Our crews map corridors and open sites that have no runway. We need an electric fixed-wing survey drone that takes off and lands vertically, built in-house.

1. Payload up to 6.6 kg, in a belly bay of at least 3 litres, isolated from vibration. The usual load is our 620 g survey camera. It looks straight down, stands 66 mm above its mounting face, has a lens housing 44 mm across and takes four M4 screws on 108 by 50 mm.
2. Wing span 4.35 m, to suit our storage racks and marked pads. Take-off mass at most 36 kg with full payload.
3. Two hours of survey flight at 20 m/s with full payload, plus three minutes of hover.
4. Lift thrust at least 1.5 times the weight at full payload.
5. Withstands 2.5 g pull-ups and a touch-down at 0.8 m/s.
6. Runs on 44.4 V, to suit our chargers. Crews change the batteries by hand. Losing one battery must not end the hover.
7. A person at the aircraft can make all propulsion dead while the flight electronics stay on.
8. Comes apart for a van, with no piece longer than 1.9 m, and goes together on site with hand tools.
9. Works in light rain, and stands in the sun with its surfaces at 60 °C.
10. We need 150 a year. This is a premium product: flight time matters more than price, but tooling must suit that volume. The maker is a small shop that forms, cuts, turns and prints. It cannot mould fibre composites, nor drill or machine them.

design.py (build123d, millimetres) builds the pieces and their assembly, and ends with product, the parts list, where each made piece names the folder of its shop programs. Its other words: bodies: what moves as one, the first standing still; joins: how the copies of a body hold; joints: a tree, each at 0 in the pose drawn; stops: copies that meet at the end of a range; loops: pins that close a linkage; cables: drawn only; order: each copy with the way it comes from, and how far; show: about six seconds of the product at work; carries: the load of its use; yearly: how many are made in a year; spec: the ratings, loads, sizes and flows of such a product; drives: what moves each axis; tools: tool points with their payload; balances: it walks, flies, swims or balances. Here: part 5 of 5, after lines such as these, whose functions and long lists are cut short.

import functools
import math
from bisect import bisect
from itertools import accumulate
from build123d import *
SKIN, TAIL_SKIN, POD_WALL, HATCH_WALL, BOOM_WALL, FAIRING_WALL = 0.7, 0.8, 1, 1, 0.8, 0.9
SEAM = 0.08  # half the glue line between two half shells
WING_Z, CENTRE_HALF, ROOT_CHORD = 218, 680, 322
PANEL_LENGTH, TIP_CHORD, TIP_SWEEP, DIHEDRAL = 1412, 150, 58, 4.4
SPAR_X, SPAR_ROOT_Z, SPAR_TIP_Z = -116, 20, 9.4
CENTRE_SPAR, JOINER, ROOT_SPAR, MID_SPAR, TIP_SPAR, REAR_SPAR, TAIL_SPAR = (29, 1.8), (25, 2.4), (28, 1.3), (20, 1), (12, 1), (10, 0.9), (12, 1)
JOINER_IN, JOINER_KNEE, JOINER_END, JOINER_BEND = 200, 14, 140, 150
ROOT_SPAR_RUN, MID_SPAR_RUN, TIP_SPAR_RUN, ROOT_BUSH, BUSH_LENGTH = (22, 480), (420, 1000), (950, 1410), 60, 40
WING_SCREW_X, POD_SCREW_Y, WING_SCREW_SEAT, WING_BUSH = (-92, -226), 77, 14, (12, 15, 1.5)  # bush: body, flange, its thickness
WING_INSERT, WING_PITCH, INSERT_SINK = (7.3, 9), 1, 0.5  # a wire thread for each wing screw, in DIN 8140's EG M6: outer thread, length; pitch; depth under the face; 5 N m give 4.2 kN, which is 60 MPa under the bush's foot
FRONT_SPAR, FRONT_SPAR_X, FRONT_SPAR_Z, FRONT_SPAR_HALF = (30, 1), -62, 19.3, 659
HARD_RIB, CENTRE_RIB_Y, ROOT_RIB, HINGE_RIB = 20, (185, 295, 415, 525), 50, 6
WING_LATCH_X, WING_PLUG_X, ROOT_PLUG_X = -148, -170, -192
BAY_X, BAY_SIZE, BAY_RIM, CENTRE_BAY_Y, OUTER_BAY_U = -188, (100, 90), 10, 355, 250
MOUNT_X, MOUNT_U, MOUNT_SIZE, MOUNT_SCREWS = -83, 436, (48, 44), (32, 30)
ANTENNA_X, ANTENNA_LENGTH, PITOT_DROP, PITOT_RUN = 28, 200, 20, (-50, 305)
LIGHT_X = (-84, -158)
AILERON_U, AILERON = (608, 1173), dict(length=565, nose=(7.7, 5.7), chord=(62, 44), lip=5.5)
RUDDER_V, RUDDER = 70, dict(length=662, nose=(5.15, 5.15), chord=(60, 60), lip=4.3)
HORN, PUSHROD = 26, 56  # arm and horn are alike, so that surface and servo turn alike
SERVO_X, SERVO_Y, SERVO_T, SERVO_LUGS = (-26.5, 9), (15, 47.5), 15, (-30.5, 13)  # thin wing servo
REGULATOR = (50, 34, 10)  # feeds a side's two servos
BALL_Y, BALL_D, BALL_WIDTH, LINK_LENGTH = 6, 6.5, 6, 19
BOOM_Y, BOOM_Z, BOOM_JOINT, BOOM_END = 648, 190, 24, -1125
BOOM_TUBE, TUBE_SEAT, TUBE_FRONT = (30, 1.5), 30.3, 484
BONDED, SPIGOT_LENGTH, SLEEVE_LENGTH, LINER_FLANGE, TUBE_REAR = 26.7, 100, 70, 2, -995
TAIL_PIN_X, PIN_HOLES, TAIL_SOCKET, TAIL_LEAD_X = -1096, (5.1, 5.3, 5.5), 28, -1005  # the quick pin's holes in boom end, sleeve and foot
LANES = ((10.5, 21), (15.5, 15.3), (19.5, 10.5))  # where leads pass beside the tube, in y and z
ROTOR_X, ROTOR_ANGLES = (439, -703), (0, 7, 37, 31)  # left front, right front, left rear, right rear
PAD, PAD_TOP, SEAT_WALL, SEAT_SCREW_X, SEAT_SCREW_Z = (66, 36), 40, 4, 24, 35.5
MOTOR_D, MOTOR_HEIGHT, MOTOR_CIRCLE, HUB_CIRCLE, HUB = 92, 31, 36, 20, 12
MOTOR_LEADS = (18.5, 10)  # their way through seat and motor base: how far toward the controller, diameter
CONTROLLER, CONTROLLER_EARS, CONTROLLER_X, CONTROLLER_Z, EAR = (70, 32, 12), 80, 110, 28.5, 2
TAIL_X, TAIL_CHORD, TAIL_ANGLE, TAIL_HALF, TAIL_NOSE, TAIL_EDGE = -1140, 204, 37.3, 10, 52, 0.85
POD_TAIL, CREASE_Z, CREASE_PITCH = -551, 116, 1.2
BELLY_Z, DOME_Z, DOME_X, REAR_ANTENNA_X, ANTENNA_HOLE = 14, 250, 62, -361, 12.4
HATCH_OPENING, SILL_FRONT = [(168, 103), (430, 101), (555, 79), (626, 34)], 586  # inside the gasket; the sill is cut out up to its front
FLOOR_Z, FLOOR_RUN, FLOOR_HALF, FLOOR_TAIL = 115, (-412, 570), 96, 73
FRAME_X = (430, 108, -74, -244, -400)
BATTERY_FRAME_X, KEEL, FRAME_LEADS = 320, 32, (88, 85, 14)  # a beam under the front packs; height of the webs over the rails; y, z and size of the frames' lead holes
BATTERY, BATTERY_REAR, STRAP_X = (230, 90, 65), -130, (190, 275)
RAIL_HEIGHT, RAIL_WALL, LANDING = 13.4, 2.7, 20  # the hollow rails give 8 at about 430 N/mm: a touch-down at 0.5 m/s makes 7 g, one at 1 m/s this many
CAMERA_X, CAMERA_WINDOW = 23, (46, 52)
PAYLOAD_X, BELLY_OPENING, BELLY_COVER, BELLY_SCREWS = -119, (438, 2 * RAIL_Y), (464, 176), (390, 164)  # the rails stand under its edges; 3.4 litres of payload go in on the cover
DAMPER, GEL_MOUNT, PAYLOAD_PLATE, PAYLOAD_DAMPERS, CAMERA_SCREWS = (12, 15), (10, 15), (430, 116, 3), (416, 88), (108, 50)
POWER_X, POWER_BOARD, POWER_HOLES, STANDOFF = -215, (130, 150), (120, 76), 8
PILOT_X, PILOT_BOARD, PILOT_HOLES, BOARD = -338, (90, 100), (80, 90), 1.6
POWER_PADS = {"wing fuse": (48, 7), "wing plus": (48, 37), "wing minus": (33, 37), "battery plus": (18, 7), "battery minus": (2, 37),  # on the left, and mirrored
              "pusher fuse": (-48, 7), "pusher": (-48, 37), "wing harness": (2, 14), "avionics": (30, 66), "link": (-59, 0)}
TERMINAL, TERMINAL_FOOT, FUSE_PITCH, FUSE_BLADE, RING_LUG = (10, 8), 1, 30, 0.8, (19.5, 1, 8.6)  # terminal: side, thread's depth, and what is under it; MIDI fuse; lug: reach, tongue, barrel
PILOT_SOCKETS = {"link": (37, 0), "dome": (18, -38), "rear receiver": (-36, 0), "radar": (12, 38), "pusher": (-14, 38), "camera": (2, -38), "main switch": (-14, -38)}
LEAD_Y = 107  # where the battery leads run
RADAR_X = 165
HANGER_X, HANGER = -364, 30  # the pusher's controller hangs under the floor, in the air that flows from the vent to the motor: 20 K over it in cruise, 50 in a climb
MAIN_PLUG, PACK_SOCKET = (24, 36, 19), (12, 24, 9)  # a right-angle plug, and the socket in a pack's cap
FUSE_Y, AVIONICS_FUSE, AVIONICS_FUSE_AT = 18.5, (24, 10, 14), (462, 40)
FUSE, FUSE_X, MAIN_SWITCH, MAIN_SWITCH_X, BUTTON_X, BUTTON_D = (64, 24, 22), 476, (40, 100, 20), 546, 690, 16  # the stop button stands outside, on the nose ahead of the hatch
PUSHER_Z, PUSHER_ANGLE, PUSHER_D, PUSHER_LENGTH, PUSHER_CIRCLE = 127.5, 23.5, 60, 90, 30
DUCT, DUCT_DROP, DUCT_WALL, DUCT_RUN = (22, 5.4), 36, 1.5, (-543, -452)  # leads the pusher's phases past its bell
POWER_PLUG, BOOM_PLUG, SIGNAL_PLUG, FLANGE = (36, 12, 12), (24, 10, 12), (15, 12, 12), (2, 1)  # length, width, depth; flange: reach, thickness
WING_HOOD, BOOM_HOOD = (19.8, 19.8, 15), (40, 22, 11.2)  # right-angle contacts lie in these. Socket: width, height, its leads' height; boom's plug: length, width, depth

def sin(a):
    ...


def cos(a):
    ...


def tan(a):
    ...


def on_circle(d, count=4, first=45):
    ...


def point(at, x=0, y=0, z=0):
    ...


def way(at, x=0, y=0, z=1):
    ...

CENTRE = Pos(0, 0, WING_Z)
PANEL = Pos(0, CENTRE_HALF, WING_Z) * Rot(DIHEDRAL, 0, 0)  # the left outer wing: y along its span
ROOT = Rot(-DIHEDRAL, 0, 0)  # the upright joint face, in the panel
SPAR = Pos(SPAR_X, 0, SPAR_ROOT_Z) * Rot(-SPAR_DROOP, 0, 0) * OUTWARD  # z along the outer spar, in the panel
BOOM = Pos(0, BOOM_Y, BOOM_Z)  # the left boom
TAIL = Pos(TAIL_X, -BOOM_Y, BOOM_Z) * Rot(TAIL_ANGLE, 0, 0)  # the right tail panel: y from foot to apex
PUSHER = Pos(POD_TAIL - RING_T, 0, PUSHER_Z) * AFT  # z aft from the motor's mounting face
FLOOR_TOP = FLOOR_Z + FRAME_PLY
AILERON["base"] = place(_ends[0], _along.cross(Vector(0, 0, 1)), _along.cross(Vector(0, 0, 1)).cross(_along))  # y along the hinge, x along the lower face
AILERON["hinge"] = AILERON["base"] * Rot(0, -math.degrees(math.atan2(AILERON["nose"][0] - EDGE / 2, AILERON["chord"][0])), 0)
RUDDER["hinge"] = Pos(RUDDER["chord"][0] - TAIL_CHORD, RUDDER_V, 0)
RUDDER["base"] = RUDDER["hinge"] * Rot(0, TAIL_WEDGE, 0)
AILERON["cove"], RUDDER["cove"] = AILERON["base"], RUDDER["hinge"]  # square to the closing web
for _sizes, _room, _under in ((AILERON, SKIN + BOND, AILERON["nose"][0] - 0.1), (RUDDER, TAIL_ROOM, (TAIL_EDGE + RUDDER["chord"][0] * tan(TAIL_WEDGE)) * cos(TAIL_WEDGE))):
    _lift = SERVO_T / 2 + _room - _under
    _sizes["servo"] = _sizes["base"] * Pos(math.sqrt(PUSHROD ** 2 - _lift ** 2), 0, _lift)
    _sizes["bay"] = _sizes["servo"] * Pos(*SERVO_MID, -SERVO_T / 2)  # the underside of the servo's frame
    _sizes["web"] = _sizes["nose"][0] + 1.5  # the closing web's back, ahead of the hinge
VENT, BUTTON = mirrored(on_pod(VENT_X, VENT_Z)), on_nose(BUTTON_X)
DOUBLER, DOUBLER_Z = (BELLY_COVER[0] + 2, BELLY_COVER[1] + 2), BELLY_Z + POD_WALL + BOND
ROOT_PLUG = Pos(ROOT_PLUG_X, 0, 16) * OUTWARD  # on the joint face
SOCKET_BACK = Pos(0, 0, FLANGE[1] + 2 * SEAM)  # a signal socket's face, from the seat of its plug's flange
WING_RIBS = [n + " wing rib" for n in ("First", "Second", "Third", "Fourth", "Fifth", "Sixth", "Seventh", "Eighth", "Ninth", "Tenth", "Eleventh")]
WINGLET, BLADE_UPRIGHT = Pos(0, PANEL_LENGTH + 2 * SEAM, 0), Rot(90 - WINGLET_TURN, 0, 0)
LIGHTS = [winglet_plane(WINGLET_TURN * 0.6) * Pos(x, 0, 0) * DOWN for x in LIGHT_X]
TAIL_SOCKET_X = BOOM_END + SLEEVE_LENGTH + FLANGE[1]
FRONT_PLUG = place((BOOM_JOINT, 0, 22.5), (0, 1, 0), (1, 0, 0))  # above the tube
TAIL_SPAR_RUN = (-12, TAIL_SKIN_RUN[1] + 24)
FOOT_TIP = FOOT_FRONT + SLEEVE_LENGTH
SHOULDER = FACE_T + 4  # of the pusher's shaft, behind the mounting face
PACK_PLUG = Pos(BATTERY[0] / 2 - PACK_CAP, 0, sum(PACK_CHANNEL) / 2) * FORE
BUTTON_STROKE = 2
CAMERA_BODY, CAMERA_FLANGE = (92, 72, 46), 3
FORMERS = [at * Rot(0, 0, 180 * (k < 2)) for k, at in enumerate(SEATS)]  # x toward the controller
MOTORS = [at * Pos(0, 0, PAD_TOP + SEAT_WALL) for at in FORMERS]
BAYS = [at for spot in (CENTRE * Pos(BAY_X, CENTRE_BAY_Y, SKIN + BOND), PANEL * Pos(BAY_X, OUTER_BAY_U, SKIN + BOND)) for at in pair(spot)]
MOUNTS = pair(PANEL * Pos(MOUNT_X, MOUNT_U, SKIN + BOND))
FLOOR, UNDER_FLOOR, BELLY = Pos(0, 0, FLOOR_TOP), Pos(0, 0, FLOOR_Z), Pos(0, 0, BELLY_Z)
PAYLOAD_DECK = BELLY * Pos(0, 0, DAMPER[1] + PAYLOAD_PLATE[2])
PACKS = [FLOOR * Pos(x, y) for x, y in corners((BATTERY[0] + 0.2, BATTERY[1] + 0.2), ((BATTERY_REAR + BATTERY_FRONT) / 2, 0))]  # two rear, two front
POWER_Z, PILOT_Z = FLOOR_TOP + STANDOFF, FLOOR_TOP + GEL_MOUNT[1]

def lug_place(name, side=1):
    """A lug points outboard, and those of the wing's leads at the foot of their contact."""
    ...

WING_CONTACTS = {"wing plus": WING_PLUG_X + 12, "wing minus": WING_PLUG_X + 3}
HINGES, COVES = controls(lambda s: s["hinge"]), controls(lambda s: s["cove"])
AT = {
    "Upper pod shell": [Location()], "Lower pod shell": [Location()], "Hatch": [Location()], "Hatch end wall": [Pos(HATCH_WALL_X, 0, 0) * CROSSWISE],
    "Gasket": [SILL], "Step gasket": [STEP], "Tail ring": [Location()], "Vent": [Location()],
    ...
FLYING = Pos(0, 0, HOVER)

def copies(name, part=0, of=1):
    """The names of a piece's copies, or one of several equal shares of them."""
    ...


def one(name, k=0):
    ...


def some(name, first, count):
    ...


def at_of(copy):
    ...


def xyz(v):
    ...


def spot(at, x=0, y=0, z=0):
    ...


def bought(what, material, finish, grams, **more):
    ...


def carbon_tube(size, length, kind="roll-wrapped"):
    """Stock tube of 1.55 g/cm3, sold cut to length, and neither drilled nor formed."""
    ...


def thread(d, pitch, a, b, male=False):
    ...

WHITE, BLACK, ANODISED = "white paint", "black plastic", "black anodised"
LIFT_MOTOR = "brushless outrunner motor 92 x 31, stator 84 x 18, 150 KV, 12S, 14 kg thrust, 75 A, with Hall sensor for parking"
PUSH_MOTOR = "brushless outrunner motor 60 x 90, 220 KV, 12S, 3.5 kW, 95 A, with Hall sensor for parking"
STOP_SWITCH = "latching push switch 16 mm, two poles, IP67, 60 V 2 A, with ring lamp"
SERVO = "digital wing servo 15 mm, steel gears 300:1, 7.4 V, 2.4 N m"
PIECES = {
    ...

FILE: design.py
    "Lift motor winding": bought(LIFT_MOTOR, "copper", "copper", 325), "Lift motor bearing": bought(LIFT_MOTOR, "steel", "steel", 6),
    "Lift motor bell": bought(LIFT_MOTOR, "aluminium", ANODISED, 190, threads=[thread(3, 0.5, (x, y, MOTOR_HEIGHT), (x, y, 24)) for x, y in on_circle(HUB_CIRCLE)]),
    "Pusher motor base": bought(PUSH_MOTOR, "aluminium", ANODISED, 70, threads=[thread(4, 0.7, (x, y, 0), (x, y, -8)) for x, y in on_circle(PUSHER_CIRCLE)]),
    "Pusher motor winding": bought(PUSH_MOTOR, "copper", "copper", 440), "Pusher motor bearing": bought(PUSH_MOTOR, "steel", "steel", 5),
    "Pusher motor bell": bought(PUSH_MOTOR, "aluminium", ANODISED, 270, threads=[thread(8, 1.25, (0, 0, SHOULDER + 39), (0, 0, SHOULDER + 20), True)]),
    "Clockwise propeller": bought("carbon propeller 28 x 9.2 inch, clockwise", "carbon fibre", BLACK, 95),
    "Anticlockwise propeller": bought("carbon propeller 28 x 9.2 inch, anticlockwise", "carbon fibre", BLACK, 95),
    "Pusher propeller": bought("carbon pusher propeller 22 x 12 inch", "carbon fibre", BLACK, 85),
    "Motor controller": bought("brushless motor controller 12S 52 V 100 A, potted, in a finned case, CAN, active brake", "aluminium", ANODISED, 90),
    "Servo": bought(SERVO, "aluminium", ANODISED, 38),
    "Servo arm": bought(SERVO, "aluminium", ANODISED, 7, threads=[thread(3, 0.5, (0, BALL_Y + BALL_WIDTH / 2, -HORN), (0, BALL_Y + BALL_WIDTH / 2 + 3, -HORN))]),
    "Link socket": bought("ball link M3", "PA6", BLACK, 0.6, threads=[thread(3, 0.5, (LINK_LENGTH, 0, 0), (8, 0, 0))]), "Link ball": bought("ball link M3", "brass", "brass", 0.8),
    "Battery": bought("semi-solid lithium pack 6S 22.2 V 30 Ah, 6 C for three minutes, with handle, 2 x 180 A socket, protection, thermistor and heater", "lithium cells", "dark grey plastic", 2500),
    "Fuse": bought("MIDI fuse 200 A, 58 V, in a closed holder with two insulated studs", "PA6-GF30", BLACK, 40), "Blanking plug": bought("blanking plug for an 8 mm hole", "TPE", "white plastic", 0.3),
    "Wing fuse": bought("MIDI fuse 150 A, 58 V", "copper", "tin", 4), "Pusher fuse": bought("MIDI fuse 70 A, 58 V", "copper", "tin", 4),
    "Lead grommet": bought("flanged cable bush for a 10 mm hole, 4 long", "PA6", BLACK, 0.1),
    "Avionics fuse": bought("mini blade fuse 10 A, 58 V, in a closed holder", "PA6-GF30", BLACK, 6),
    "Terminal": bought("press-fit power terminal M5, 16 pins, 180 A steady", "brass", "tin", 7, threads=[thread(5, 0.8, (0, 0, TERMINAL[1]), (0, 0, 0))]),
    "Ring lug": bought("crimp ring lug M5, 6 to 10 mm2, with heat-shrink sleeve", "copper", "tin", 3),
    "Battery strap": bought("battery strap, webbing 25 mm with cam buckle", "fabric", "black fabric", 25),
    "Thumb screw": bought("knurled thumb screw DIN 464 M3 x 8", "steel", "zinc steel", 3.5, threads=[thread(3, 0.5, (0, 0, -8), (0, 0, 0), True)]),
    "Main plug": bought("keyed right-angle battery plug, 2 x 180 A", "PA6", "yellow plastic", 22),
    "Main switch": bought("solid-state main switch 60 V, two channels of 200 A, with precharge, current sensors and cut-off by CAN", "aluminium", ANODISED, 110),
    "Stop switch": bought(STOP_SWITCH, "stainless steel", "stainless steel", 12), "Stop button": bought(STOP_SWITCH, "aluminium", "red anodised", 2),
    "Servo regulator": bought("servo regulator 12S to 7.4 V, 10 A steady and 20 A peak", "aluminium", ANODISED, 30),
    "Power plug": bought("hybrid flanged plug, floating, 2 x 150 A and 12 pins of 5 A", "PBT", BLACK, 15),
    "Power socket": bought("hybrid flanged right-angle socket, clip-in crimp contacts, 2 x 150 A and 12 pins of 5 A", "PBT", BLACK, 22),
    "Boom plug": bought("hybrid flanged right-angle plug, floating, potted hood, 2 x 150 A and 12 pins of 5 A", "PBT", BLACK, 21),

    "Wing insert": bought("wire thread insert DIN 8140 M6 x 9", "stainless steel", "stainless steel", 0.8,
                          threads=[thread(6, WING_PITCH, (0, 0, 0), (0, 0, -WING_INSERT[1])), thread(WING_INSERT[0], WING_PITCH, (0, 0, -WING_INSERT[1]), (0, 0, 0), True)]),
    "Front plug": bought("hybrid plug, floating, 2 x 80 A and 4 signal pins", "PBT", BLACK, 8), "Front socket": bought("hybrid socket, 2 x 80 A and 4 signal pins", "PBT", BLACK, 7),
    "Signal plug": bought("keyed flanged plug 15 x 12, floating, 2 x 5 A and 8 signal pins", "PBT", BLACK, 3.5),
    "Signal socket": bought("keyed socket 15 x 12, 2 x 5 A and 8 signal pins", "PBT", BLACK, 3.5),
    "Centre spar": carbon_tube(CENTRE_SPAR, 2 * CENTRE_HALF), "Front spar": carbon_tube(FRONT_SPAR, 2 * FRONT_SPAR_HALF, "braided"), "Rear spar": carbon_tube(REAR_SPAR, 2 * CENTRE_HALF),
    **{name: carbon_tube(size, run[1] - run[0]) for name, size, run in (
        ("Root spar", ROOT_SPAR, ROOT_SPAR_RUN), ("Mid spar", MID_SPAR, MID_SPAR_RUN), ("Tip spar", TIP_SPAR, TIP_SPAR_RUN), ("Tail spar", TAIL_SPAR, TAIL_SPAR_RUN),
        ("Front boom tube", BOOM_TUBE, (BOOM_JOINT, TUBE_FRONT)), ("Rear boom tube", BOOM_TUBE, (TUBE_REAR, BOOM_JOINT - LINER_FLANGE)))},
    **{name: bought("glass-fibre tape 20 x 0.4, laid wet in epoxy", "glass fibre", "beige plastic", grams)
       for name, grams in (("Left pod tape", 17), ("Right pod tape", 17), ("Front boom tape", 6), ("Rear boom tape", 13))},
    "Autopilot": bought("autopilot module 5 V 3 W: flight processor, three inertial units, barometer", "aluminium", ANODISED, 45),
    "Radio": bought("data link radio 12 V 6 W", "aluminium", "aluminium", 55), "Landing radar": bought("radar altimeter 5 V 1 W, CAN", "ABS", BLACK, 40),
    "Camera": bought("survey camera 61 MP with 35 mm lens, 12 V 8 W", "aluminium", BLACK, 620), "Camera glass": bought("coated optical window 56 x 62 x 2", "glass", "clear", 17),
    "GNSS dome": bought("RTK satellite receiver and compass in a dome, 5 V 1 W, CAN", "ASA", "white plastic", 110, threads=[thread(12, 1, (0, 0, -10), (0, 0, 0), True)]),
    "Rear GNSS antenna": bought("second satellite receiver and compass, 5 V 0.5 W, CAN", "ASA", BLACK, 28, threads=[thread(12, 1, (0, 0, -10), (0, 0, 0), True)]),
    "Antenna socket": bought("SMA bulkhead socket, 1/4-36", "brass", "gold", 3, threads=[thread(6.35, 0.706, (0, 0, -9), (0, 0, 0), True)]),
    "Rod antenna": bought("rod antenna 200 mm, SMA", "TPU", BLACK, 22, threads=[thread(6.35, 0.706, (0, 0, 0), (0, 0, 9))]),
    "Pitot tube": bought("heated pitot tube 8 x 355 with airspeed sensor, 12 V 10 W, CAN", "aluminium", ANODISED, 35),
    "Navigation light": bought("LED navigation light 10 mm, 12 V 0.5 W", "PC", "clear", 1.5),
    "Latch": bought("draw latch 46 x 22, stainless, 600 N, with keeper", "stainless steel", "stainless steel", 18),
    "Latch keeper": bought("draw latch 46 x 22, stainless, 600 N, with keeper", "stainless steel", "stainless steel", 3),
    "Hatch catch": bought("draw latch 32 x 11, stainless, 150 N, with keeper", "stainless steel", "stainless steel", 5),
    "Catch keeper": bought("draw latch 32 x 11, stainless, 150 N, with keeper", "stainless steel", "stainless steel", 1.5),
    "Quick pin": bought("ball lock pin 5 x 34, button head", "stainless steel", BLACK, 13),
    # On its four gel mounts the autopilot swings at 30 Hz, under the rotors' 65 Hz and the blades' 130 Hz
    **{name: bought(what, "silicone", "blue rubber", grams, threads=[thread(3, 0.5, (0, 0, 0), (0, 0, 6)), thread(3, 0.5, (0, 0, size[1]), (0, 0, size[1] - 6))])
       for name, what, size, grams in (("Damper", "silicone buffer mount 12 x 15, two tapped holes M3", DAMPER, 3), ("Gel mount", "silicone gel mount 10 x 15, 0.7 N/mm, two tapped holes M3", GEL_MOUNT, 2))},
    **dict.fromkeys(("Stop nut", "Belly nut"), bought("flanged bond-in nut M3 x 3", "steel", "zinc steel", 0.7, threads=[thread(3, 0.5, (0, 0, -2.8), (0, 0, 1))])),
    "Hanger": bought("hexagon standoff M3 x 30, tapped through", "aluminium", "aluminium", 1.6, threads=[thread(3, 0.5, (0, 0, 0), (0, 0, HANGER))]),
    "Standoff": bought("hexagon standoff M3 x 8, tapped through", "brass", "nickel", 1.3, threads=[thread(3, 0.5, (0, 0, 0), (0, 0, STANDOFF))]),
}

PAYLOAD = 6.6  # kg
SIDES = ("Left", "Right")
ROTORS = ("left front rotor", "right front rotor", "left rear rotor", "right rear rotor")
PROPELLERS = ("Anticlockwise propeller-1", "Clockwise propeller-1", "Clockwise propeller-2", "Anticlockwise propeller-2")
SURFACES = ("left aileron", "right aileron", "left ruddervator", "right ruddervator")
TRAVELS = ([-28, 22], [-28, 22], [-20, 28], [-20, 28])  # trailing edge down, up
POD_FRAMES = [one(name) for name in ("Nose frame", "Hatch frame", "Front wing frame", "Rear wing frame", "Motor frame")]


def surface_parts(k):
    """Horn, far end, hinge block and the two skins of a control surface."""
    horn = one(SURFACES[k].capitalize() + " horn")
    if k < 2:
        return horn, one("Aileron end", k), one("Aileron hinge block", k), one("Aileron skin", k), one("Mirrored aileron skin", k)
    return horn, one("Ruddervator end", k - 2), one("Ruddervator hinge block", k - 2), *copies("Ruddervator skin", k - 2, 2)


BODIES, JOINTS, LOOPS, DRIVES, JOINS = {"airframe": []}, [], [], [], []
for k, name in enumerate(ROTORS):
    BODIES[name] = [one("Lift motor bell", k), PROPELLERS[k], one("Clamp plate", k), *copies("Propeller screw", k, 4)]
    JOINTS.append({"name": name, "type": "hinge", "on": "airframe", "moves": name, "at": spot(MOTORS[k], z=12), "axis": [0, 0, -1 if k in (1, 2) else 1]})
    DRIVES.append({"joint": name, "by": [one("Lift motor base", k), one("Lift motor bell", k)], "rated": 2.8, "peak": 4.5, "speed": 5300 * 6})
BODIES["pusher"] = [one(name) for name in ("Pusher motor bell", "Propeller driver", "Driver screw", "Pusher propeller", "Propeller washer", "Propeller nut")]
JOINTS.append({"name": "pusher", "type": "hinge", "on": "airframe", "moves": "pusher", "at": spot(PUSHER, z=-30), "axis": [1, 0, 0]})
DRIVES.append({"joint": "pusher", "by": ["Pusher motor base-1", "Pusher motor bell-1"], "rated": 2, "peak": 4, "speed": 7000 * 6})
for k, name in enumerate(SURFACES):
    axis, link = xyz(way(HINGES[k], 0, 1, 0)), copies("Link ball", k, 4)
    BODIES[name] = [*surface_parts(k), *copies("Hinge pin", k, 4), link[0], one("Horn screw", k), one("Horn nut", k)]
    BODIES[name + " servo"] = [one("Servo arm", k), link[1], one("Arm screw", k)]
    BODIES[name + " rod"] = [one("Pushrod", k), *copies("Link socket", k, 4), *copies("Rod nut", k, 4)]
    JOINTS += [{"name": name, "type": "hinge", "on": "airframe", "moves": name, "at": spot(HINGES[k]), "axis": axis, "range": TRAVELS[k]},
               {"name": name + " servo", "type": "hinge", "on": "airframe", "moves": name + " servo", "at": spot(AT["Servo arm"][k], y=SERVO_Y[0] + 3), "axis": axis, "range": TRAVELS[k]},
               {"name": name + " rod", "type": "hinge", "on": name + " servo", "moves": name + " rod", "at": spot(at_of(link[1])), "axis": axis, "range": [-v for v in TRAVELS[k][::-1]]}]
    LOOPS.append({"between": [name + " rod", name], "at": spot(at_of(link[0])), "axis": axis})
    DRIVES.append({"joint": name, "by": [one("Servo", k), one("Servo arm", k)], "rated": 1.5, "peak": 2.4, "speed": 400})
BODIES["stop button"], STOP_PARTS = ["Stop button-1"], ["Stop button-1", "Stop switch-1"]
JOINTS.append({"name": "stop button", "type": "slide", "on": "airframe", "moves": "stop button", "at": spot(BUTTON), "axis": xyz(way(BUTTON)), "range": [-BUTTON_STROKE, 0], "holds_by": STOP_PARTS})
STOPS = [{"joint": "stop button", "at": at, "between": STOP_PARTS} for at in (-BUTTON_STROKE, 0)]


def bond(these, those, how="glue"):
    these, those = ([x] if isinstance(x, str) else x for x in (these, those))
    JOINS.extend([a, b, how] for a in these for b in those)


def put(what, coming=None, travel=40, **more):
    """A step of the order; a copy with no way given comes along its own z."""
    what = [what] if isinstance(what, str) else list(what)
    return {"put": what, "from": xyz(way(at_of(what[0])) if coming is None else Vector(coming).normalized()), "travel": travel, **more}


def drive(names, travel=28):
    """Screws, nuts and pins, each along its own axis; those that come the same way share a step."""
    ways = {}
    for name in names:
        ways.setdefault(tuple(round(c, 3) for c in way(at_of(name))), []).append(name)
    return [put(group, travel=travel) for group in ways.values()]


def aside(name, steps, coming, travel):
    return [{"group": name, "steps": steps}, put("@" + name, coming, travel)]


def start(*names):
    return {"put": list(names)}


def hook_on(latch, screws):
    at = at_of(latch)
    return [{"put": [latch], "path": [xyz(way(at, 1.6, 0, 0)), xyz(way(at) * 20)]}, *drive(screws)]


UP, BELOW, AHEAD, BEHIND = Vector(0, 0, 1), Vector(0, 0, -1), Vector(1, 0, 0), Vector(-1, 0, 0)


def motor_parts(kind, k=0):
    return [one(f"{kind} motor base", k), one(f"{kind} motor winding", k), *some(f"{kind} motor bearing", 2 * k, 2), one(f"{kind} motor bell", k)]


def pod_steps():
    tapes, on_floor = ["Left pod tape-1", "Right pod tape-1"], [*copies("Fuse"), *copies("Avionics fuse"), "Main switch-1"]
    bond(POD_FRAMES, ["Floor-1", "Lower pod shell-1", "Upper pod shell-1"])
    bond("Lower pod shell-1", ["Upper pod shell-1", "Tail ring-1", "Vent-1", "Battery frame-1", "Belly doubler-1", "Landing radar-1", "Nose pad-1", *tapes])
    bond("Upper pod shell-1", ["Tail ring-1", "Gasket-1", "Step gasket-1", "Deck ledge-1", "Stop switch-1", *tapes, *copies("Nut bar"), *copies("Catch pad", 0, 2)])
    bond("Deck ledge-1", "Deck gasket-1")
    bond(copies("Pack pad"), POD_FRAMES[2])
    bond(copies("Belly keel"), ["Belly doubler-1", *POD_FRAMES[1:4]])
    bond("Belly doubler-1", [*copies("Belly nut"), *POD_FRAMES[1:4]])
    bond(copies("Nut bar"), POD_FRAMES[2:4])
    bond("Floor-1", [*on_floor, *copies("Stop nut"), "Battery frame-1"])
    bond("Floor-1", copies("Battery strap"), "tie")  # drawn tight by their cam buckles
    bond("Tail ring-1", some("Insert", 16, 4), "press")  # knurled inserts, melted in hot
    bond("Autopilot board-1", "Autopilot-1", "solder")
    bond("Power board-1", copies("Terminal"), "press")
    bond("Upper pod shell-1", copies("Blanking plug"), "snap")
    for k in (0, 1):
        bond(one("Nut bar", k), one("Power plug", k))
    belly = [start("Lower pod shell-1"), put(["Belly doubler-1", "Landing radar-1"], UP, 130), *drive(copies("Belly nut")), put(copies("Belly keel"), UP, 130),
             put("Nose pad-1", BELOW), put("Vent-1", way(VENT)), put(tapes, UP)]
    top = [start("Upper pod shell-1"), put(["GNSS dome-1", "Rear GNSS antenna-1"]), *drive(copies("Antenna nut")), put("Gasket-1"), put("Step gasket-1"), put("Deck ledge-1", BELOW), put("Deck gasket-1"),
           put(STOP_PARTS), *(put(pad, -way(at_of(pad)), 20) for pad in copies("Catch pad", 0, 2))]
    pusher = [start("Motor face-1"), put(motor_parts("Pusher"), AHEAD, 60), *drive(some("Motor screw", 16, 4))]
    return [start("Floor-1"), put(POD_FRAMES[3], BEHIND, 180), put(POD_FRAMES[4], BEHIND), put(POD_FRAMES[2], AHEAD, 660), put(POD_FRAMES[1], AHEAD, 480), put(POD_FRAMES[0], AHEAD, 160),
            *drive(copies("Stop nut"), 110), put("Battery frame-1", BELOW), put(["Battery stop-1", *on_floor], UP), *drive(copies("Stop screw")), put(copies("Pack pad"), AHEAD, 20),
            put(copies("Standoff") + copies("Gel mount"), UP), *drive(copies("Floor screw"), 10),
            put(copies("Hanger"), BELOW), put("Motor controller-5", BELOW), *drive(copies("Hanger screw"), 10),
            put(copies("Nut bar"), UP), *drive(some("Wing insert", 0, 4)), put(copies("Power plug"), UP),
            *aside("belly", belly, BELOW, 140), *aside("tail ring", [start("Tail ring-1"), *drive(some("Insert", 16, 4))], UP, 120),
            *aside("deck", top, (sin(CREASE_PITCH), 0, cos(CREASE_PITCH)), 160),
            *aside("pusher motor", pusher, BEHIND, 90), *drive(copies("Face screw")),
            {"group": "power board", "steps": [start("Power board-1"), put(copies("Terminal"))]},
            {"put": ["@power board"], "path": [[0, 0, 20], [460, 0, 0], [0, 0, 140]]},  # through the hatch
            {"group": "autopilot", "steps": [start("Autopilot board-1"), put("Autopilot-1")]},
            {"put": ["@autopilot"], "path": [[0, 0, 12], [170, 0, 0], [0, 0, 130]]},  # through the opening under the wing, as all that follows
            *drive(copies("Board screw"), 100), put([*copies("Wing fuse"), "Pusher fuse-1"], UP, 30), put(copies("Ring lug"), UP, 30), *drive(copies("Terminal screw"), 100), put(copies("Blanking plug"))]


def centre_wing_steps():
    hard = [[one("Rib cheek", 2 * k), one("Hard rib", k), one("Rib cheek", 2 * k + 1)] for k in range(4)]
    count = len(CENTRE_RIB_Y)
    ribs = [[*hard[s], *some("Centre rib", 1 + count * s, count), *hard[2 + s]] for s in (0, 1)]
    skins = ["Lower centre skin-1", "Upper centre skin-1"]
    bond(["Centre rib-1", *ribs[0], *ribs[1]], ["Centre spar-1", "Front spar-1", "Rear spar-1"])
    bond(copies("End rib"), ["Centre spar-1", "Rear spar-1"])
    bond([*copies("Centre rib"), *copies("Hard rib"), *copies("End rib")], skins)
    bond("Centre nose strip-1", [*copies("Centre rib"), *copies("End rib")])
    bond(skins[0], [skins[1], *some("Bay frame", 0, 2)])
    steps, covers = [start("Centre spar-1"), put("Centre rib-1", (0, 1, 0), 700)], []
    for s, sign in enumerate((1, -1)):
        bond(one("End rib", s), one("Signal plug", s))
        bond(one("Bay cover", s), one("Servo regulator", s))
        steps += [put(rib, (0, sign, 0), 700) for rib in ribs[s]]
        covers += aside(f"{SIDES[s]} regulator", [start(one("Bay cover", s)), put(one("Servo regulator", s))], BELOW, 30)
    for k in range(4):
        bond(one("Hard rib", k), [one("Power socket", k), *copies("Wing bush", k, 4), *copies("Rib cheek", k, 4)])
    return [*steps, put(["Front spar-1", "Rear spar-1"], (0, 1, 0), 1400), put("Centre nose strip-1", AHEAD), *(put(one("End rib", s), (0, 1 - 2 * s, 0)) for s in (0, 1)),
            *(put(one("Signal plug", s)) for s in (0, 1)), put(copies("Power socket"), BELOW), put(copies("Wing bush")),
            *aside("lower centre skin", [start(skins[0]), put(some("Bay frame", 0, 2))], BELOW, 40), put(skins[1], UP),
            *covers, *drive(some("Bay screw", 0, 8)), *(put(one("Latch keeper", s)) for s in (0, 1)), *drive(some("Keeper screw", 0, 4))]


def boom_steps(k):
    """k: left front, right front, left rear, right rear."""
    s, front = k % 2, k < 2
    end = "Front" if front else "Rear"
    lower, upper = (one(f"{half} {end.lower()} boom", s) for half in ("Lower", "Upper"))
    spine, tapes, pad, inserts = one(f"{end} boom tube", s), copies(f"{end} boom tape", s, 2), one("Motor pad", k), some("Insert", 4 * k, 4)
    fairing = [] if front else [one("Wing fairing", s)]
    bond(pad, inserts, "press")  # knurled inserts, melted in hot
    mount = aside(f"{ROTORS[k]} mount", [start(pad), *drive(inserts)], AHEAD if front else BEHIND, 90 if front else 470)
    if front:
        inside, spigot = [one("Boom collar", s)], one("Boom spigot", s)
        bond(inside, [one("Front socket", s), one("Boom dowel", s)])
        bond(spine, spigot)
        steps = [start(spine), *mount, put(inside, BEHIND), put(spigot, BEHIND, 110), put([one("Front socket", s), one("Boom dowel", s)], BEHIND)]
    else:
        formers, saddles, cradle, bung = [one("Saddle former", s), one("Rear saddle former", s)], copies("Boom saddle", s, 2), one("Plug seat", s), one("Tail socket", s)
        inside = [one("Boom socket", s), *formers, one("Boom ring", s)]
        liner, tail = one("Boom liner", s), one("Boom end", s)
        bond(spine, [*saddles, cradle, liner])
        bond(tail, [spine, bung, lower, upper])
        bond(cradle, one("Boom plug", s))
        bond(inside[0], one("Front plug", s))
        bond(bung, one("Signal socket", 2 + s))
        steps = [start(spine), *mount, put(inside[3], BEHIND, 190), *(put(name, AHEAD, 280) for name in (formers[1], saddles[1], cradle, saddles[0], formers[0], inside[0])),
                 put(liner, AHEAD, SPIGOT_LENGTH + 10), put(tail, BEHIND, 60), *drive(some("Wing insert", 4 + 2 * s, 2)), put(one("Front plug", s), AHEAD), put(one("Boom plug", s), UP),
                 *aside(f"{SIDES[s]} tail socket", [start(bung), put(one("Signal socket", 2 + s), BEHIND)], BEHIND, 140), *drive([one("Socket screw", s)])]
        bond(fairing, [lower, upper, *inside[:3]])
    bond([lower, spine], [pad, *inside])
    bond(upper, [lower, pad, inside[-1]])
    bond([lower, upper, *fairing], tapes)
    bond(spine, one("Controller cradle", k))
    bond(one("Motor seat", k), one("Lead grommet", k))
    steps += [put(one("Controller cradle", k), UP), put(one("Motor controller", k), UP), *drive(copies("Controller screw", k, 4)),
              *aside(f"{ROTORS[k]} lower shell", [start(lower), put(tapes, UP)], BELOW, 60), *(put(shell, UP, 60) for shell in (*fairing, upper)),
              *aside(f"{ROTORS[k]} motor", [start(one("Motor seat", k)), put(one("Lead grommet", k), BELOW, 20), put(motor_parts("Lift", k)), *drive(some("Motor screw", 4 * k, 4))], UP, 30),
              *drive(copies("Seat screw", k, 4))]
    if front:
        steps += [*(put(one("Latch keeper", 2 + 2 * s + j)) for j in (0, 1)), *drive(some("Keeper screw", 4 + 4 * s, 4))]
    return steps


def surface_steps(k, web):
    """A control surface is bonded up round its middle hinge, laid in its bay and pinned through the hinge ribs."""
    horn, end, fork, *skins = surface_parts(k)
    pins, eye = copies("Hinge pin", k, 4), one("Hinge eye", k)
    bond([horn, end, fork], skins)
    bond(*skins)
    bond(eye, web)
    for holder, pin in zip((horn, end, fork), pins):
        bond(holder, pin)
    lift = lambda skin: way(at_of(skin))
    hinge = aside(SURFACES[k] + " hinge", [start(fork), put(eye, way(COVES[k], 1, 0, 0), 20), put(pins[2], travel=25)], -lift(skins[0]), 20)
    built = [start(skins[0]), put([horn, end], -lift(skins[0])), *hinge, put(skins[1], lift(skins[1]))]
    return [*aside(SURFACES[k], built, way(COVES[k], -1, 0, 0), 80), *(put(pin, -way(at_of(pin)), 21) for pin in pins[:2])]


def servo_steps(k):
    out, sockets_, balls_ = way(at_of(one("Servo screw", 2 * k))), copies("Link socket", k, 4), copies("Link ball", k, 4)
    along = way(at_of(sockets_[0]), 1, 0, 0)
    rod = [start(sockets_[0], balls_[0]), put(one("Pushrod", k), along), *(put(name, along) for name in copies("Rod nut", k, 4)), put([sockets_[1], balls_[1]], along)]
    return [put([one("Servo", k), one("Servo arm", k)], out), *drive(copies("Servo screw", k, 4)), put(one("Servo cover", k), out), *drive(copies("Cover screw", k, 4)),
            *aside(SURFACES[k] + " rod", rod, out, 30), *drive([one("Arm screw", k), one("Horn screw", k)], 15), *drive([one("Horn nut", k)], 8)]


def outer_wing_steps(s):
    side, joiner = SIDES[s], one("Joiner", s)
    lower, upper, root, winglet = (one(f"{side} {name}") for name in ("lower wing skin", "upper wing skin", "root rib", "winglet"))
    ribs, (root_spar, mid_spar, tip_spar) = [one(name, s) for name in WING_RIBS], (one(name + " spar", s) for name in ("Root", "Mid", "Tip"))
    hinge_ribs, web, lights = [one("Inner hinge rib", s), one("Outer hinge rib", s)], one("Aileron web", s), copies("Navigation light", s, 2)
    frames = [one("Servo frame", s), one("Bay frame", 2 + s), one("Mount backing", s)]
    bond([lower, upper], [root, *ribs, *hinge_ribs, web, winglet])
    bond(lower, [upper, *frames])
    on_root, on_mid, on_tip = ribs[:4], [ribs[4], hinge_ribs[0], *ribs[5:9]], [ribs[9], hinge_ribs[1], ribs[10]]
    bond(root_spar, [joiner, root, *on_root, one("Root bush", s)])
    bond(mid_spar, [one("Root bush", s), *on_mid, one("Spar bush", s)])
    bond(tip_spar, [one("Spar bush", s), *on_tip, winglet])
    bond(web, hinge_ribs)
    bond(one("Wing nose strip", s), [root, *ribs, *hinge_ribs])
    bond(root, [one("Incidence pin", s), one("Signal socket", s)])
    bond(winglet, lights)
    out, up, inboard = way(AT["Mid spar"][s]), way(MOUNTS[s]), (0, 2 * s - 1, 0)
    steps = [start(root_spar), put(root, -out, 50), put(joiner, -out, JOINER_END + 10), *(put(rib, out, 380) for rib in on_root), put(one("Root bush", s), out, 70), put(mid_spar, out, 70),
             *(put(rib, out, 520) for rib in on_mid), put(one("Spar bush", s), out, 50), put(tip_spar, out, 60), *(put(rib, out, 350) for rib in on_tip), put(web, up),
             put(one("Wing nose strip", s), AHEAD), put([one("Incidence pin", s), one("Signal socket", s)], inboard),
             *aside(f"{side} lower wing skin", [start(lower), put(frames, up)], -up, 40), *surface_steps(s, web), put(upper, up, 50), put(winglet, out, 20),
             *drive(lights, 10), *servo_steps(s)]
    if s:
        return [*steps, put(["Bay cover-3", "Mount cover-1"], -up), *drive(some("Bay screw", 12, 4) + some("Mount screw", 4, 4))]
    bond("Radio cover-1", ["Radio-1", "Antenna socket-1"])
    bond("Pitot pylon-1", "Pitot tube-1")
    return [*steps, *aside("radio", [start("Radio cover-1"), put(["Radio-1", "Antenna socket-1"])], -up, 30), put("Pitot pylon-1", -up), *drive(some("Bay screw", 8, 4) + some("Mount screw", 0, 4)),
            put("Pitot tube-1", AHEAD, 90), put("Rod antenna-1")]


def tail_steps(s):
    side, spar, web = SIDES[s], one("Tail spar", s), one("Tail web", s)
    inner, outer, foot, apex = (one(f"{side} {name}") for name in ("inner tail skin", "outer tail skin", "tail foot", "apex block"))
    hinge_ribs = copies("Tail hinge rib", s, 2)
    ribs = [hinge_ribs[0], *copies("Tail rib", s, 2), hinge_ribs[1]]
    bond([inner, outer, spar], [foot, apex, *ribs])
    bond(web, [inner, outer, *ribs])
    bond(inner, [outer, one("Servo frame", 2 + s)])
    bond(foot, [one("Signal plug", 2 + s), one("Tail sleeve", s)])
    bond(one("Tail nose strip", s), ribs)
    along, out = way(at_of(spar)), way(at_of(foot))
    return [start(spar), *(put(rib, along, 750) for rib in ribs), put(web, out), put(one("Tail nose strip", s), AHEAD),
            put(foot, -along, 60), put(one("Signal plug", 2 + s)), put(apex, along, 50), *aside(f"{side} inner tail skin", [start(inner), put(one("Servo frame", 2 + s))], -out, 40),
            *surface_steps(2 + s, web), put(outer, out), *servo_steps(2 + s)]


def field_steps():
    """The ten parts go together; then propellers, payload, batteries and hatch."""
    steps = [*aside("centre wing", centre_wing_steps(), UP, 60), *drive(some("Wing screw", 0, 4), 50)]
    for s in (0, 1):
        steps += [*aside(f"{SIDES[s]} rear boom", boom_steps(2 + s), BELOW, 40), *drive(some("Wing screw", 4 + 2 * s, 2), 50), *aside(f"{SIDES[s]} front boom", boom_steps(s), AHEAD, SPIGOT_LENGTH + 10)]
        for k in (2 + 2 * s, 3 + 2 * s):
            steps += hook_on(one("Latch", k), some("Latch screw", 2 * k, 2))
    left, right = (way(at) for at in AT["Tail spar"])
    tail = [*tail_steps(1), put(copies("Apex joiner"), right, 50), *drive(copies("Apex screw", 1, 2)), *aside("left tail panel", tail_steps(0), -left, 50), *drive(copies("Apex screw", 0, 2)),
            put(copies("Tail sleeve"), AHEAD, SLEEVE_LENGTH + 15)]
    steps += [*aside("tail", tail, BEHIND, SLEEVE_LENGTH + 20), put(copies("Quick pin"), UP, 50)]
    for s in (0, 1):
        bond(one("Quick pin", s), one("Lower rear boom", s), "snap")  # its balls lock under the boom, and a button frees them
        steps += [*aside(f"{SIDES[s]} outer wing", outer_wing_steps(s), (0, 1 - 2 * s, 0), JOINER_IN + 20), *hook_on(one("Latch", s), some("Latch screw", 2 * s, 2))]
    bond("Belly cover-1", [*copies("Belly rail"), "Camera glass-1"])
    payload = [start("Belly cover-1"), put(copies("Belly rail"), BELOW), put(["Camera glass-1", *copies("Damper")]), put("Payload plate-1"), *drive(copies("Damper screw")), put("Camera-1"), *drive(copies("Camera screw"))]
    steps += [put(PROPELLERS, UP), put(copies("Clamp plate")), *drive(copies("Propeller screw")), put("Propeller driver-1", BEHIND, 50), put("Driver screw-1", travel=12),
              *(put(name, BEHIND, 50) for name in BODIES["pusher"][3:]), *aside("payload", payload, BELOW, 110), *drive(copies("Belly screw"))]
    for pack, plug in zip(copies("Battery"), copies("Main plug")):
        bond(plug, pack, "press")  # held by the grip of its contacts, and pulled by hand
        steps += [{"put": [pack], "path": [[HATCH_OPENING[0][0] + 8 + BATTERY[0] / 2 - at_of(pack).position.X, 0, 0], [0, 0, 160]]},
                  {"put": [plug], "path": [[max(HATCH_OPENING[0][0] + 30 - at_of(plug).position.X, 40), 0, 0], [0, 0, 160]]}]
    bond("Hatch-1", ["Hatch end wall-1", *copies("Catch pad", 1, 2)])
    hatch = [start("Hatch-1"), put("Hatch end wall-1", BELOW, 80), *(put(pad, -way(at_of(pad)), 20) for pad in copies("Catch pad", 1, 2)), *(put(name) for name in copies("Catch keeper")), *drive(copies("Catch screw", 1, 2))]
    steps += [{"put": ["Battery stop-2"], "path": [[30, 0, 0], [0, 0, 160]]}, *drive(copies("Thumb screw")), {"put": copies("Battery strap"), "in_place": "tied"},
              *aside("hatch", hatch, UP, 100)]
    for k in range(4):
        steps += hook_on(one("Hatch catch", k), some("Catch screw", 2 * k, 2))
    return steps


ORDER = pod_steps() + field_steps()

# Rails
#   44.4 V (50.4 full), 125 A in hover at full payload, held to 300 A in all, 180 A on one string and 75 A a lift motor: two strings of two 6S packs, each pack on its own plug
#   drive bus: each string's plus passes a 200 A fuse and its own channel of the main switch; either string carries the hover alone
#   the stop button on the nose has two poles, each on its own lead, and either holds the switch on; with the button out, or on the ground station's order, the five propeller drives are dead
#   on the power board a 150 A fuse feeds each side's two lift motors (8 AWG to the boom, 10 AWG on) and a 70 A fuse the pusher (10 AWG); terminals bear 180 A; a suppressor clamps the bus
#   avionics bus, 44.4 V 5 A: a 10 A fuse (16 AWG) and a diode from each string, ahead of its 200 A fuse and the main switch; it is live while either string is plugged in, and feeds the three rails below
#   12 V 2.5 A (radio, pitot heater, camera, lights): one converter, with a resettable fuse for each wing and for the camera
#   5 V 2.5 A (autopilot; receivers and radar, each behind a resettable fuse): two converters joined by diodes, either of which carries it; it doesn't leave the pod
#   7.4 V 10 A for each side's two servos, which stall at 4 A each: a regulator in that side's bay of the centre wing, on a 3 A fuse
# Loads
#   lift motors: a 100 A controller in the boom beside each; red and black leads through the pod's, boom's and front boom's plugs; the Hall sensor parks the blades along the boom
#   pusher: a 100 A controller under the floor, in the cooling air; red and black leads from the power board; the Hall sensor parks the blades level for landing
#   the five controllers have a CAN bus of their own, which runs from boom to boom and is terminated in the two rear ones
#   receivers, radar, pitot and the main switch's current sensor share a second CAN bus, terminated on the autopilot board and in the pitot; both buses have a suppressor at each socket of that board
#   servos, lights, radio, pitot: the grey harness from the power board, through the wing's and the tail's plugs; pulses and data come over the link from the autopilot board
#   satellite receivers, radar, camera, main switch: a grey lead each from the autopilot board
# Leads are drawn end to end, without their ties and without the bullet and servo plugs at controllers, servos and lights
RED, DARK, GREY, HEAVY, FEEDER = "red rubber", "black rubber", "grey plastic", 5.5, 6.5  # 10 and 8 AWG


def lead(d, finish, frame, *corners, side=1):
    """A cable in straight runs between corners, with bends of three diameters; side -1 is its mirror image."""
    points = [Vector(p.X, side * p.Y, p.Z) for p in (point(FLYING * frame, *corner) for corner in corners)]
    ways = [(b - a).normalized() for a, b in zip(points, points[1:])]
    through = [(points[0], ways[0])]
    for corner, a, b in zip(points[1:], ways, ways[1:]):
        reach = max(3.1 * d * tan(a.get_angle(b) / 2), d)
        through += [(corner - a * reach, a), (corner + b * reach, b)]
    return [{"d": d, "finish": finish, "through": [["airframe", xyz(p), xyz(w)] for p, w in (*through, (points[-1], ways[-1]))]}]


def leads(*cable):
    return lead(*cable) + lead(*cable, side=-1)


def cores(frame, apart, *corners, finishes=(RED, DARK, GREY)):
    """A ribbon of thin cores on each side of the aircraft."""
    shifts = [Vector(apart) * (k - (len(finishes) - 1) / 2) for k in range(len(finishes))]
    return [cable for finish, shift in zip(finishes, shifts) for cable in leads(1.2, finish, frame * Pos(shift), *corners)]


def on_power(name, rise=0, side=1):
    return POWER_X + POWER_PADS[name][0], side * POWER_PADS[name][1], POWER_Z + BOARD + rise


def on_pilot(name, rise=0):
    return PILOT_X + PILOT_SOCKETS[name][0], PILOT_SOCKETS[name][1], PILOT_Z + BOARD + rise


def lug_end(name, side=1):
    return tuple(point(lug_place(name, side), RING_LUG[0], 0, RING_LUG[2] / 2 - 0.5))


CONTACTS = ((FEEDER, RED, WING_CONTACTS["wing plus"]), (FEEDER, DARK, WING_CONTACTS["wing minus"]), (4.5, GREY, WING_PLUG_X - 8))  # diameter, colour, place in the plugs
SOCKET_SIDE = WING_HOOD[0] / 2 - 2  # where the leads enter a wing socket


def battery_cables():
    pod, low, switch = Location(), FLOOR_TOP + 6, MAIN_SWITCH_X - MAIN_SWITCH[0] / 2
    rear, front = (point(PACKS[k] * PACK_PLUG, 0, MAIN_PLUG[1] / 2, MAIN_PLUG[2] / 2) for k in (1, 3))  # where the leads leave the left plugs
    under, over = rear.Z - 3.5, rear.Z + 4
    found = leads(FEEDER, RED, pod, (rear.X, rear.Y, over), (rear.X, LEAD_Y, over), (front.X, LEAD_Y, over), (front.X, front.Y, over))  # pack to pack
    found += leads(FEEDER, RED, pod, (front.X, front.Y, under), (front.X, LEAD_Y, under), (378, LEAD_Y, under), (416, 60, under), (416, FUSE_Y, low), (FUSE_X - FUSE[0] / 2, FUSE_Y, low))
    found += leads(FEEDER, RED, pod, (FUSE_X + FUSE[0] / 2, FUSE_Y, low), (switch, FUSE_Y, low))
    x, y, z = lug_end("battery plus")
    found += leads(FEEDER, RED, pod, (switch, 42, 126), (495, 42, 126), (445, 86, 126), (420, 86, 126), (385, LEAD_Y, 126), (x, LEAD_Y, 126), (x, 70, z), (x, y, z))
    x, y, z = lug_end("battery minus")
    found += leads(FEEDER, DARK, pod, (rear.X, rear.Y, under), (rear.X, LEAD_Y, under), (x, LEAD_Y, under), (x, y, z))
    (x, y), reach, half = AVIONICS_FUSE_AT, AVIONICS_FUSE[0] / 3, AVIONICS_FUSE[1] / 2
    found += leads(2.5, RED, pod, (x - reach, FUSE_Y + FUSE[1] / 2, low), (x - reach, y - half, low))  # avionics feeds
    pad = on_power("avionics", 23)
    found += leads(2.5, RED, pod, (x + reach, y + half, 128), (x + reach, 54, 128), (445, 86, pad[2]), (420, 86, pad[2]), (390, 99, pad[2]), (pad[0], 99, pad[2]), pad, on_power("avionics"))
    for pole in (-2.5, 2.5):
        found += lead(2.5, GREY, pod, point(BUTTON, 0, pole, -28), point(BUTTON, 0, pole, -42), (switch + MAIN_SWITCH[0], pole, 128))
    x, y, top = on_pilot("main switch", 23)
    return found + lead(3.5, GREY, pod, (switch + 10, -30, FLOOR_TOP + MAIN_SWITCH[2]), (switch + 10, -30, 154), (430, -86, top), (395, -98, top), (-110, -98, top), (-200, -88, top),
                        (-290, -88, top), (x, -70, top), (x, y, top), on_pilot("main switch"))


def pod_cables():
    pod, found = Location(), []
    for (d, finish, x), pad in zip(CONTACTS, WING_CONTACTS):
        found += leads(d, finish, pod, lug_end(pad), (x, POD_SCREW_Y, lug_end(pad)[2]), (x, POD_SCREW_Y, WING_Z - POWER_PLUG[2]))
    d, finish, x = CONTACTS[2]
    found += leads(d, finish, pod, on_power("wing harness"), on_power("wing harness", 36), (x, POD_SCREW_Y, 184), (x, POD_SCREW_Y, WING_Z - POWER_PLUG[2]))
    end, level = CONTROLLER[0] / 2, FLOOR_Z - HANGER - 6
    x, y, z = lug_end("pusher")
    found += lead(HEAVY, RED, pod, (x, y, z), (x, 104, z), (x, 104, level), (HANGER_X + 11, 70, level), (HANGER_X + 11, end, level))
    x, y, z = lug_end("pusher", -1)
    found += lead(HEAVY, DARK, pod, (x, y, z), (x, -104, z), (x, -104, 105), (x, 40, 108), (-320, 88, 96), (HANGER_X - 11, 88, level), (HANGER_X - 11, end, level))
    for d, finish, y, pin, out in ((3.5, DARK, 6, -13, -48), (3.5, DARK, 1.5, -8, -54), (3.5, DARK, -3, 8, -60), (2, GREY, -7, 13, -65)):  # three phases and the Hall sensor
        x = HANGER_X + pin
        found += lead(d, finish, pod, (x, -end, level), (x, out, level), (-404, out, level), (-432 + y, y, PUSHER_Z - DUCT_DROP),
                      (POD_TAIL - 0.5, y, PUSHER_Z - DUCT_DROP), (POD_TAIL - 0.5, y, PUSHER_Z - math.sqrt(20 ** 2 - y ** 2)))
    found += lead(4.5, GREY, pod, on_power("link"), on_power("link", 30), on_pilot("link", 23), on_pilot("link"))
    found += lead(3.5, GREY, pod, (DOME_X, 0, DOME_Z - 10), (DOME_X, 0, 202), (-190, 0, 202), (-230, -20, 180), on_pilot("dome", 45), on_pilot("dome"))
    found += lead(3.5, GREY, pod, (REAR_ANTENNA_X, 0, WING_Z - 10), (REAR_ANTENNA_X, 0, 190), on_pilot("rear receiver", 28), on_pilot("rear receiver"))
    way_y, way_z, _ = FRAME_LEADS
    for name, y, *first in (("radar", 96, (RADAR_X - 10, 15, DOUBLER_Z + 16), (RADAR_X - 10, 15, 62), (135, way_y, way_z), (-272, way_y, way_z), (-296, 72, 107)),
                            ("camera", -96, (CAMERA_X - CAMERA_BODY[0] / 2, -28, way_z), (-45, -28, way_z), (-58, -way_y, way_z), (-290, -way_y, way_z)),
                            ("pusher", 78, (HANGER_X + 3, end, level - 3), (HANGER_X + 3, 56, level - 3))):
        x, _, top = on_pilot(name, 16)
        found += lead(3.5, GREY, pod, *first, (x, y, first[-1][2]), (x, y, top), on_pilot(name, 16), on_pilot(name))
    return found

def boom_cables():
    found, face, (a, b, c) = [], CONTROLLER_X + CONTROLLER[0] / 2, LANES
    for d, finish, x in CONTACTS:
        found += leads(d, finish, CENTRE, (x, POD_SCREW_Y + SOCKET_SIDE, WING_HOOD[2]), (x, BOOM_Y - SOCKET_SIDE, WING_HOOD[2]))
    front, rear, joint, hood = WING_PLUG_X + BOOM_HOOD[0] / 2, WING_PLUG_X - BOOM_HOOD[0] / 2, FRONT_PLUG.position.Z, WING_Z - BOOM_Z - (BOOM_HOOD[2] + POD_WALL) / 2
    # each lead's place in y and z: at the wing's plug, past the saddles, at the front plug, at a controller
    for d, finish, plug, lane, pin, end in ((HEAVY, RED, (2.5, hood), a, (2, joint), (7.5, 21)), (HEAVY, DARK, (-3.3, hood), (-a[0], a[1]), (-6, joint), (-7.5, 21)), (4.5, GREY, (7.8, hood), b, (8, joint), (13.3, 19.8))):
        found += leads(d, finish, BOOM, (front, *plug), (-142, *plug), (-115, *lane), (-34, *lane), (0, *pin), (BOOM_JOINT - SEAM - BOOM_PLUG[2], *pin))
        found += leads(d, finish, BOOM, (rear, *plug), (-196, *plug), (-214, *lane), (-260, *lane), (-330, *end), (ROTOR_X[1] + face, *end))
        found += leads(d, finish, BOOM, (BOOM_JOINT + SEAM + BOOM_PLUG[2], *pin), (60, *pin), (120, *end), (ROTOR_X[0] - face, *end))
    for former in FORMERS[::2]:
        for d, finish, y, z, row in ((3.5, DARK, 10, 21.6, 1), (3.5, DARK, -10, 21.6, 1), (3.5, DARK, 13, 18.5, -1), (2, GREY, -13, 18.5, -1)):  # three phases and the Hall sensor
            x, rise, top = MOTOR_LEADS[0] + 1.8 * row, math.copysign(1.8, y), PAD_TOP + SEAT_WALL
            found += leads(d, finish, former, (CONTROLLER_X - CONTROLLER[0] / 2, y, z), (x, y, z), (x, rise, 37), (x, rise, top + 10 - row), (28, rise, top + 15.5 - 2.2 * row))
    found += cores(BOOM, (0, 1.2, 0), (rear, -8.4, hood), (-194, -8.4, hood), (-214, -c[0], c[1]), (-760, -c[0], c[1]), (-850, -11, 15.5), (-925, 0, 17),
                   (TAIL_LEAD_X + 4, 0, 17), (TAIL_LEAD_X - 13, 0, 0), (TAIL_SOCKET_X + SIGNAL_PLUG[2], 0, 0))
    servo = point(RUDDER["servo"], -19, SERVO_Y[0], 1)
    past_pin = 4.6 * cos(TAIL_ANGLE), -4.6 * sin(TAIL_ANGLE)
    return found + cores(TAIL, (0, 0, 1.2), (FOOT_TIP - SIGNAL_PLUG[2], past_pin[0] * 0.9, past_pin[1] * 0.9), (30, *past_pin),
                         (-10, 0, 0), (-36, 0, 10), (-60, 0, 10), (-84, 0, 0), (servo.X, 0, 0), (servo.X, 70, 0), servo)


def wing_cables():
    found = leads(4.5, GREY, CENTRE, (WING_PLUG_X - 13, POD_SCREW_Y + SOCKET_SIDE, 14), (WING_PLUG_X - 13, 500, 14), (ROOT_PLUG_X, 620, 15), (ROOT_PLUG_X, CENTRE_HALF - SIGNAL_PLUG[2], 15))
    # a regulator's feed, and its leads to the tail's and the aileron's plug
    for x, s, z, *last in ((-191, -1, 13, (-191, 150, 13), (-184.5, 110, 17.3), (-184.5, POD_SCREW_Y + SOCKET_SIDE, 17.3)), (-178, 1, 11, (-178, 570, 11), (-184, 595, 13), (-184, BOOM_Y - SOCKET_SIDE, 13)),
                           (-195, 1, 18.2, (-195, CENTRE_HALF - SIGNAL_PLUG[2], 18.2))):
        edge = CENTRE_BAY_Y + s * REGULATOR[1] / 2
        found += cores(CENTRE, (1.2, 0, 0), (x, edge, 7), (x, edge + s * 8, 7), (x, edge + s * 24, z), *last, finishes=(RED, DARK))
    socket = point(ROOT * ROOT_PLUG * SOCKET_BACK, z=SIGNAL_PLUG[2])
    root = lambda x, z, to: ((socket.X + x, socket.Y, socket.Z + z), (socket.X + x, socket.Y + 9, socket.Z + z), (to, 42, 14), (to, 60, 14))
    servo = AILERON["servo"] * Pos(-19, SERVO_Y[0], 2)
    found += cores(PANEL, (1.2, 0, 0), *root(0, 2, -172), (-172, 200, 16.5), (-172, 330, 16.5), point(servo, y=-40), point(servo))
    rear, front = (WINGLET * LIGHTS[k] for k in (1, 0))
    ribs = [(SPAR_X - 30, u, z) for u, z in ((592, 17), (620, 19), (665, 19), (800, 12), (990, 10), (1176, 8), (PANEL_LENGTH - 20, 7))]
    found += cores(PANEL, (1.2, 0, 0), *root(3, -1, -168), (-168, 200, 16.5), (-168, 530, 16.5), *ribs, point(WINGLET, LIGHT_X[1], 4, 7), point(rear, z=-4), finishes=(RED, DARK))
    found += cores(PANEL, (0, 1.2, 0), point(rear, 3, 0, -3), point(front, -3, 0, -3), finishes=(RED, DARK))
    found += lead(3, GREY, PANEL, *root(-3, -1, -177), (-177, 204, 12), (-183, OUTER_BAY_U - 29, 9))
    found += lead(2, DARK, BAYS[2], (9, 20, 7), (ANTENNA_X, 20, 13), (ANTENNA_X, 0, 13), (ANTENNA_X, 0, 6))  # coaxial
    return found + lead(2.5, GREY, PANEL, *root(0, -3, -164), (-152, 75, 10), (-138, 90, 2.6), (-96, 90, 2.6), (-80, 108, 17), (-80, 410, 16), (MOUNT_X, MOUNT_U, 14), (MOUNT_X, MOUNT_U, 4 - PITOT_DROP))


CABLES = battery_cables() + pod_cables() + boom_cables() + wing_cables()


def rotors(turns):
    return {name: 360 * turns for name in ROTORS}


product = {
    "name": "Electric VTOL survey drone, 4.35 m span",
    "yearly": 150,
    "pieces": PIECES,
    "bodies": BODIES,
    "joins": JOINS,
    "joints": JOINTS,
    "stops": STOPS,
    "loops": LOOPS,
    "drives": DRIVES,
    "cables": CABLES,
    "order": ORDER,
    "balances": True,
    "tools": [{"on": "Payload plate-1", "at": spot(PAYLOAD_DECK, PAYLOAD_X, 0, 33), "payload_kg": PAYLOAD}],
    "carries": [{"on": ["Payload plate-1"], "newtons": round(9.81 * PAYLOAD)}],
    "show": [
        {"move": dict(zip(SURFACES, (22, -28, 28, 28))), "seconds": 0.7},
        {"move": dict(zip(SURFACES, (-28, 22, -20, -20))), "seconds": 0.8},
        {"move": {**dict.fromkeys(SURFACES, 0), **rotors(4)}, "seconds": 1.5, "steady": True},
        {"move": {**rotors(8), "pusher": 1440}, "seconds": 1.5, "steady": True},
        {"move": {**dict(zip(SURFACES, (14, -14, 16, -8))), "pusher": 2880}, "seconds": 1, "steady": True},
        {"move": {**dict.fromkeys(SURFACES, 0), "pusher": 3960}, "seconds": 0.8, "steady": True},
    ],
    "spec": {"size": [None, 4350, None], "grams": 25600, "volts": 44.4, "hot": dict.fromkeys(copies("Battery"), 40),
             "loads": [*({"on": one("Motor seat", k), "newtons": 137, "way": [0, 0, 1], "at": spot(MOTORS[k])} for k in (0, 2)),  # a rotor's full thrust
                       {"on": "Mid spar-1", "newtons": 230, "way": [0, 0, 1], "at": spot(PANEL * SPAR, z=640)},  # an outer wing at 3 g
                       {"on": "Left tail foot-1", "newtons": 65, "way": [0, 0, -1], "at": spot(BOOM, TAIL_X - 50)},  # full elevator
                       {"on": "Hatch frame-1", "newtons": 50 * LANDING, "way": [0, 0, -1], "at": spot(UNDER_FLOOR, FRAME_X[1])}]},  # half the packs in a firm landing
}
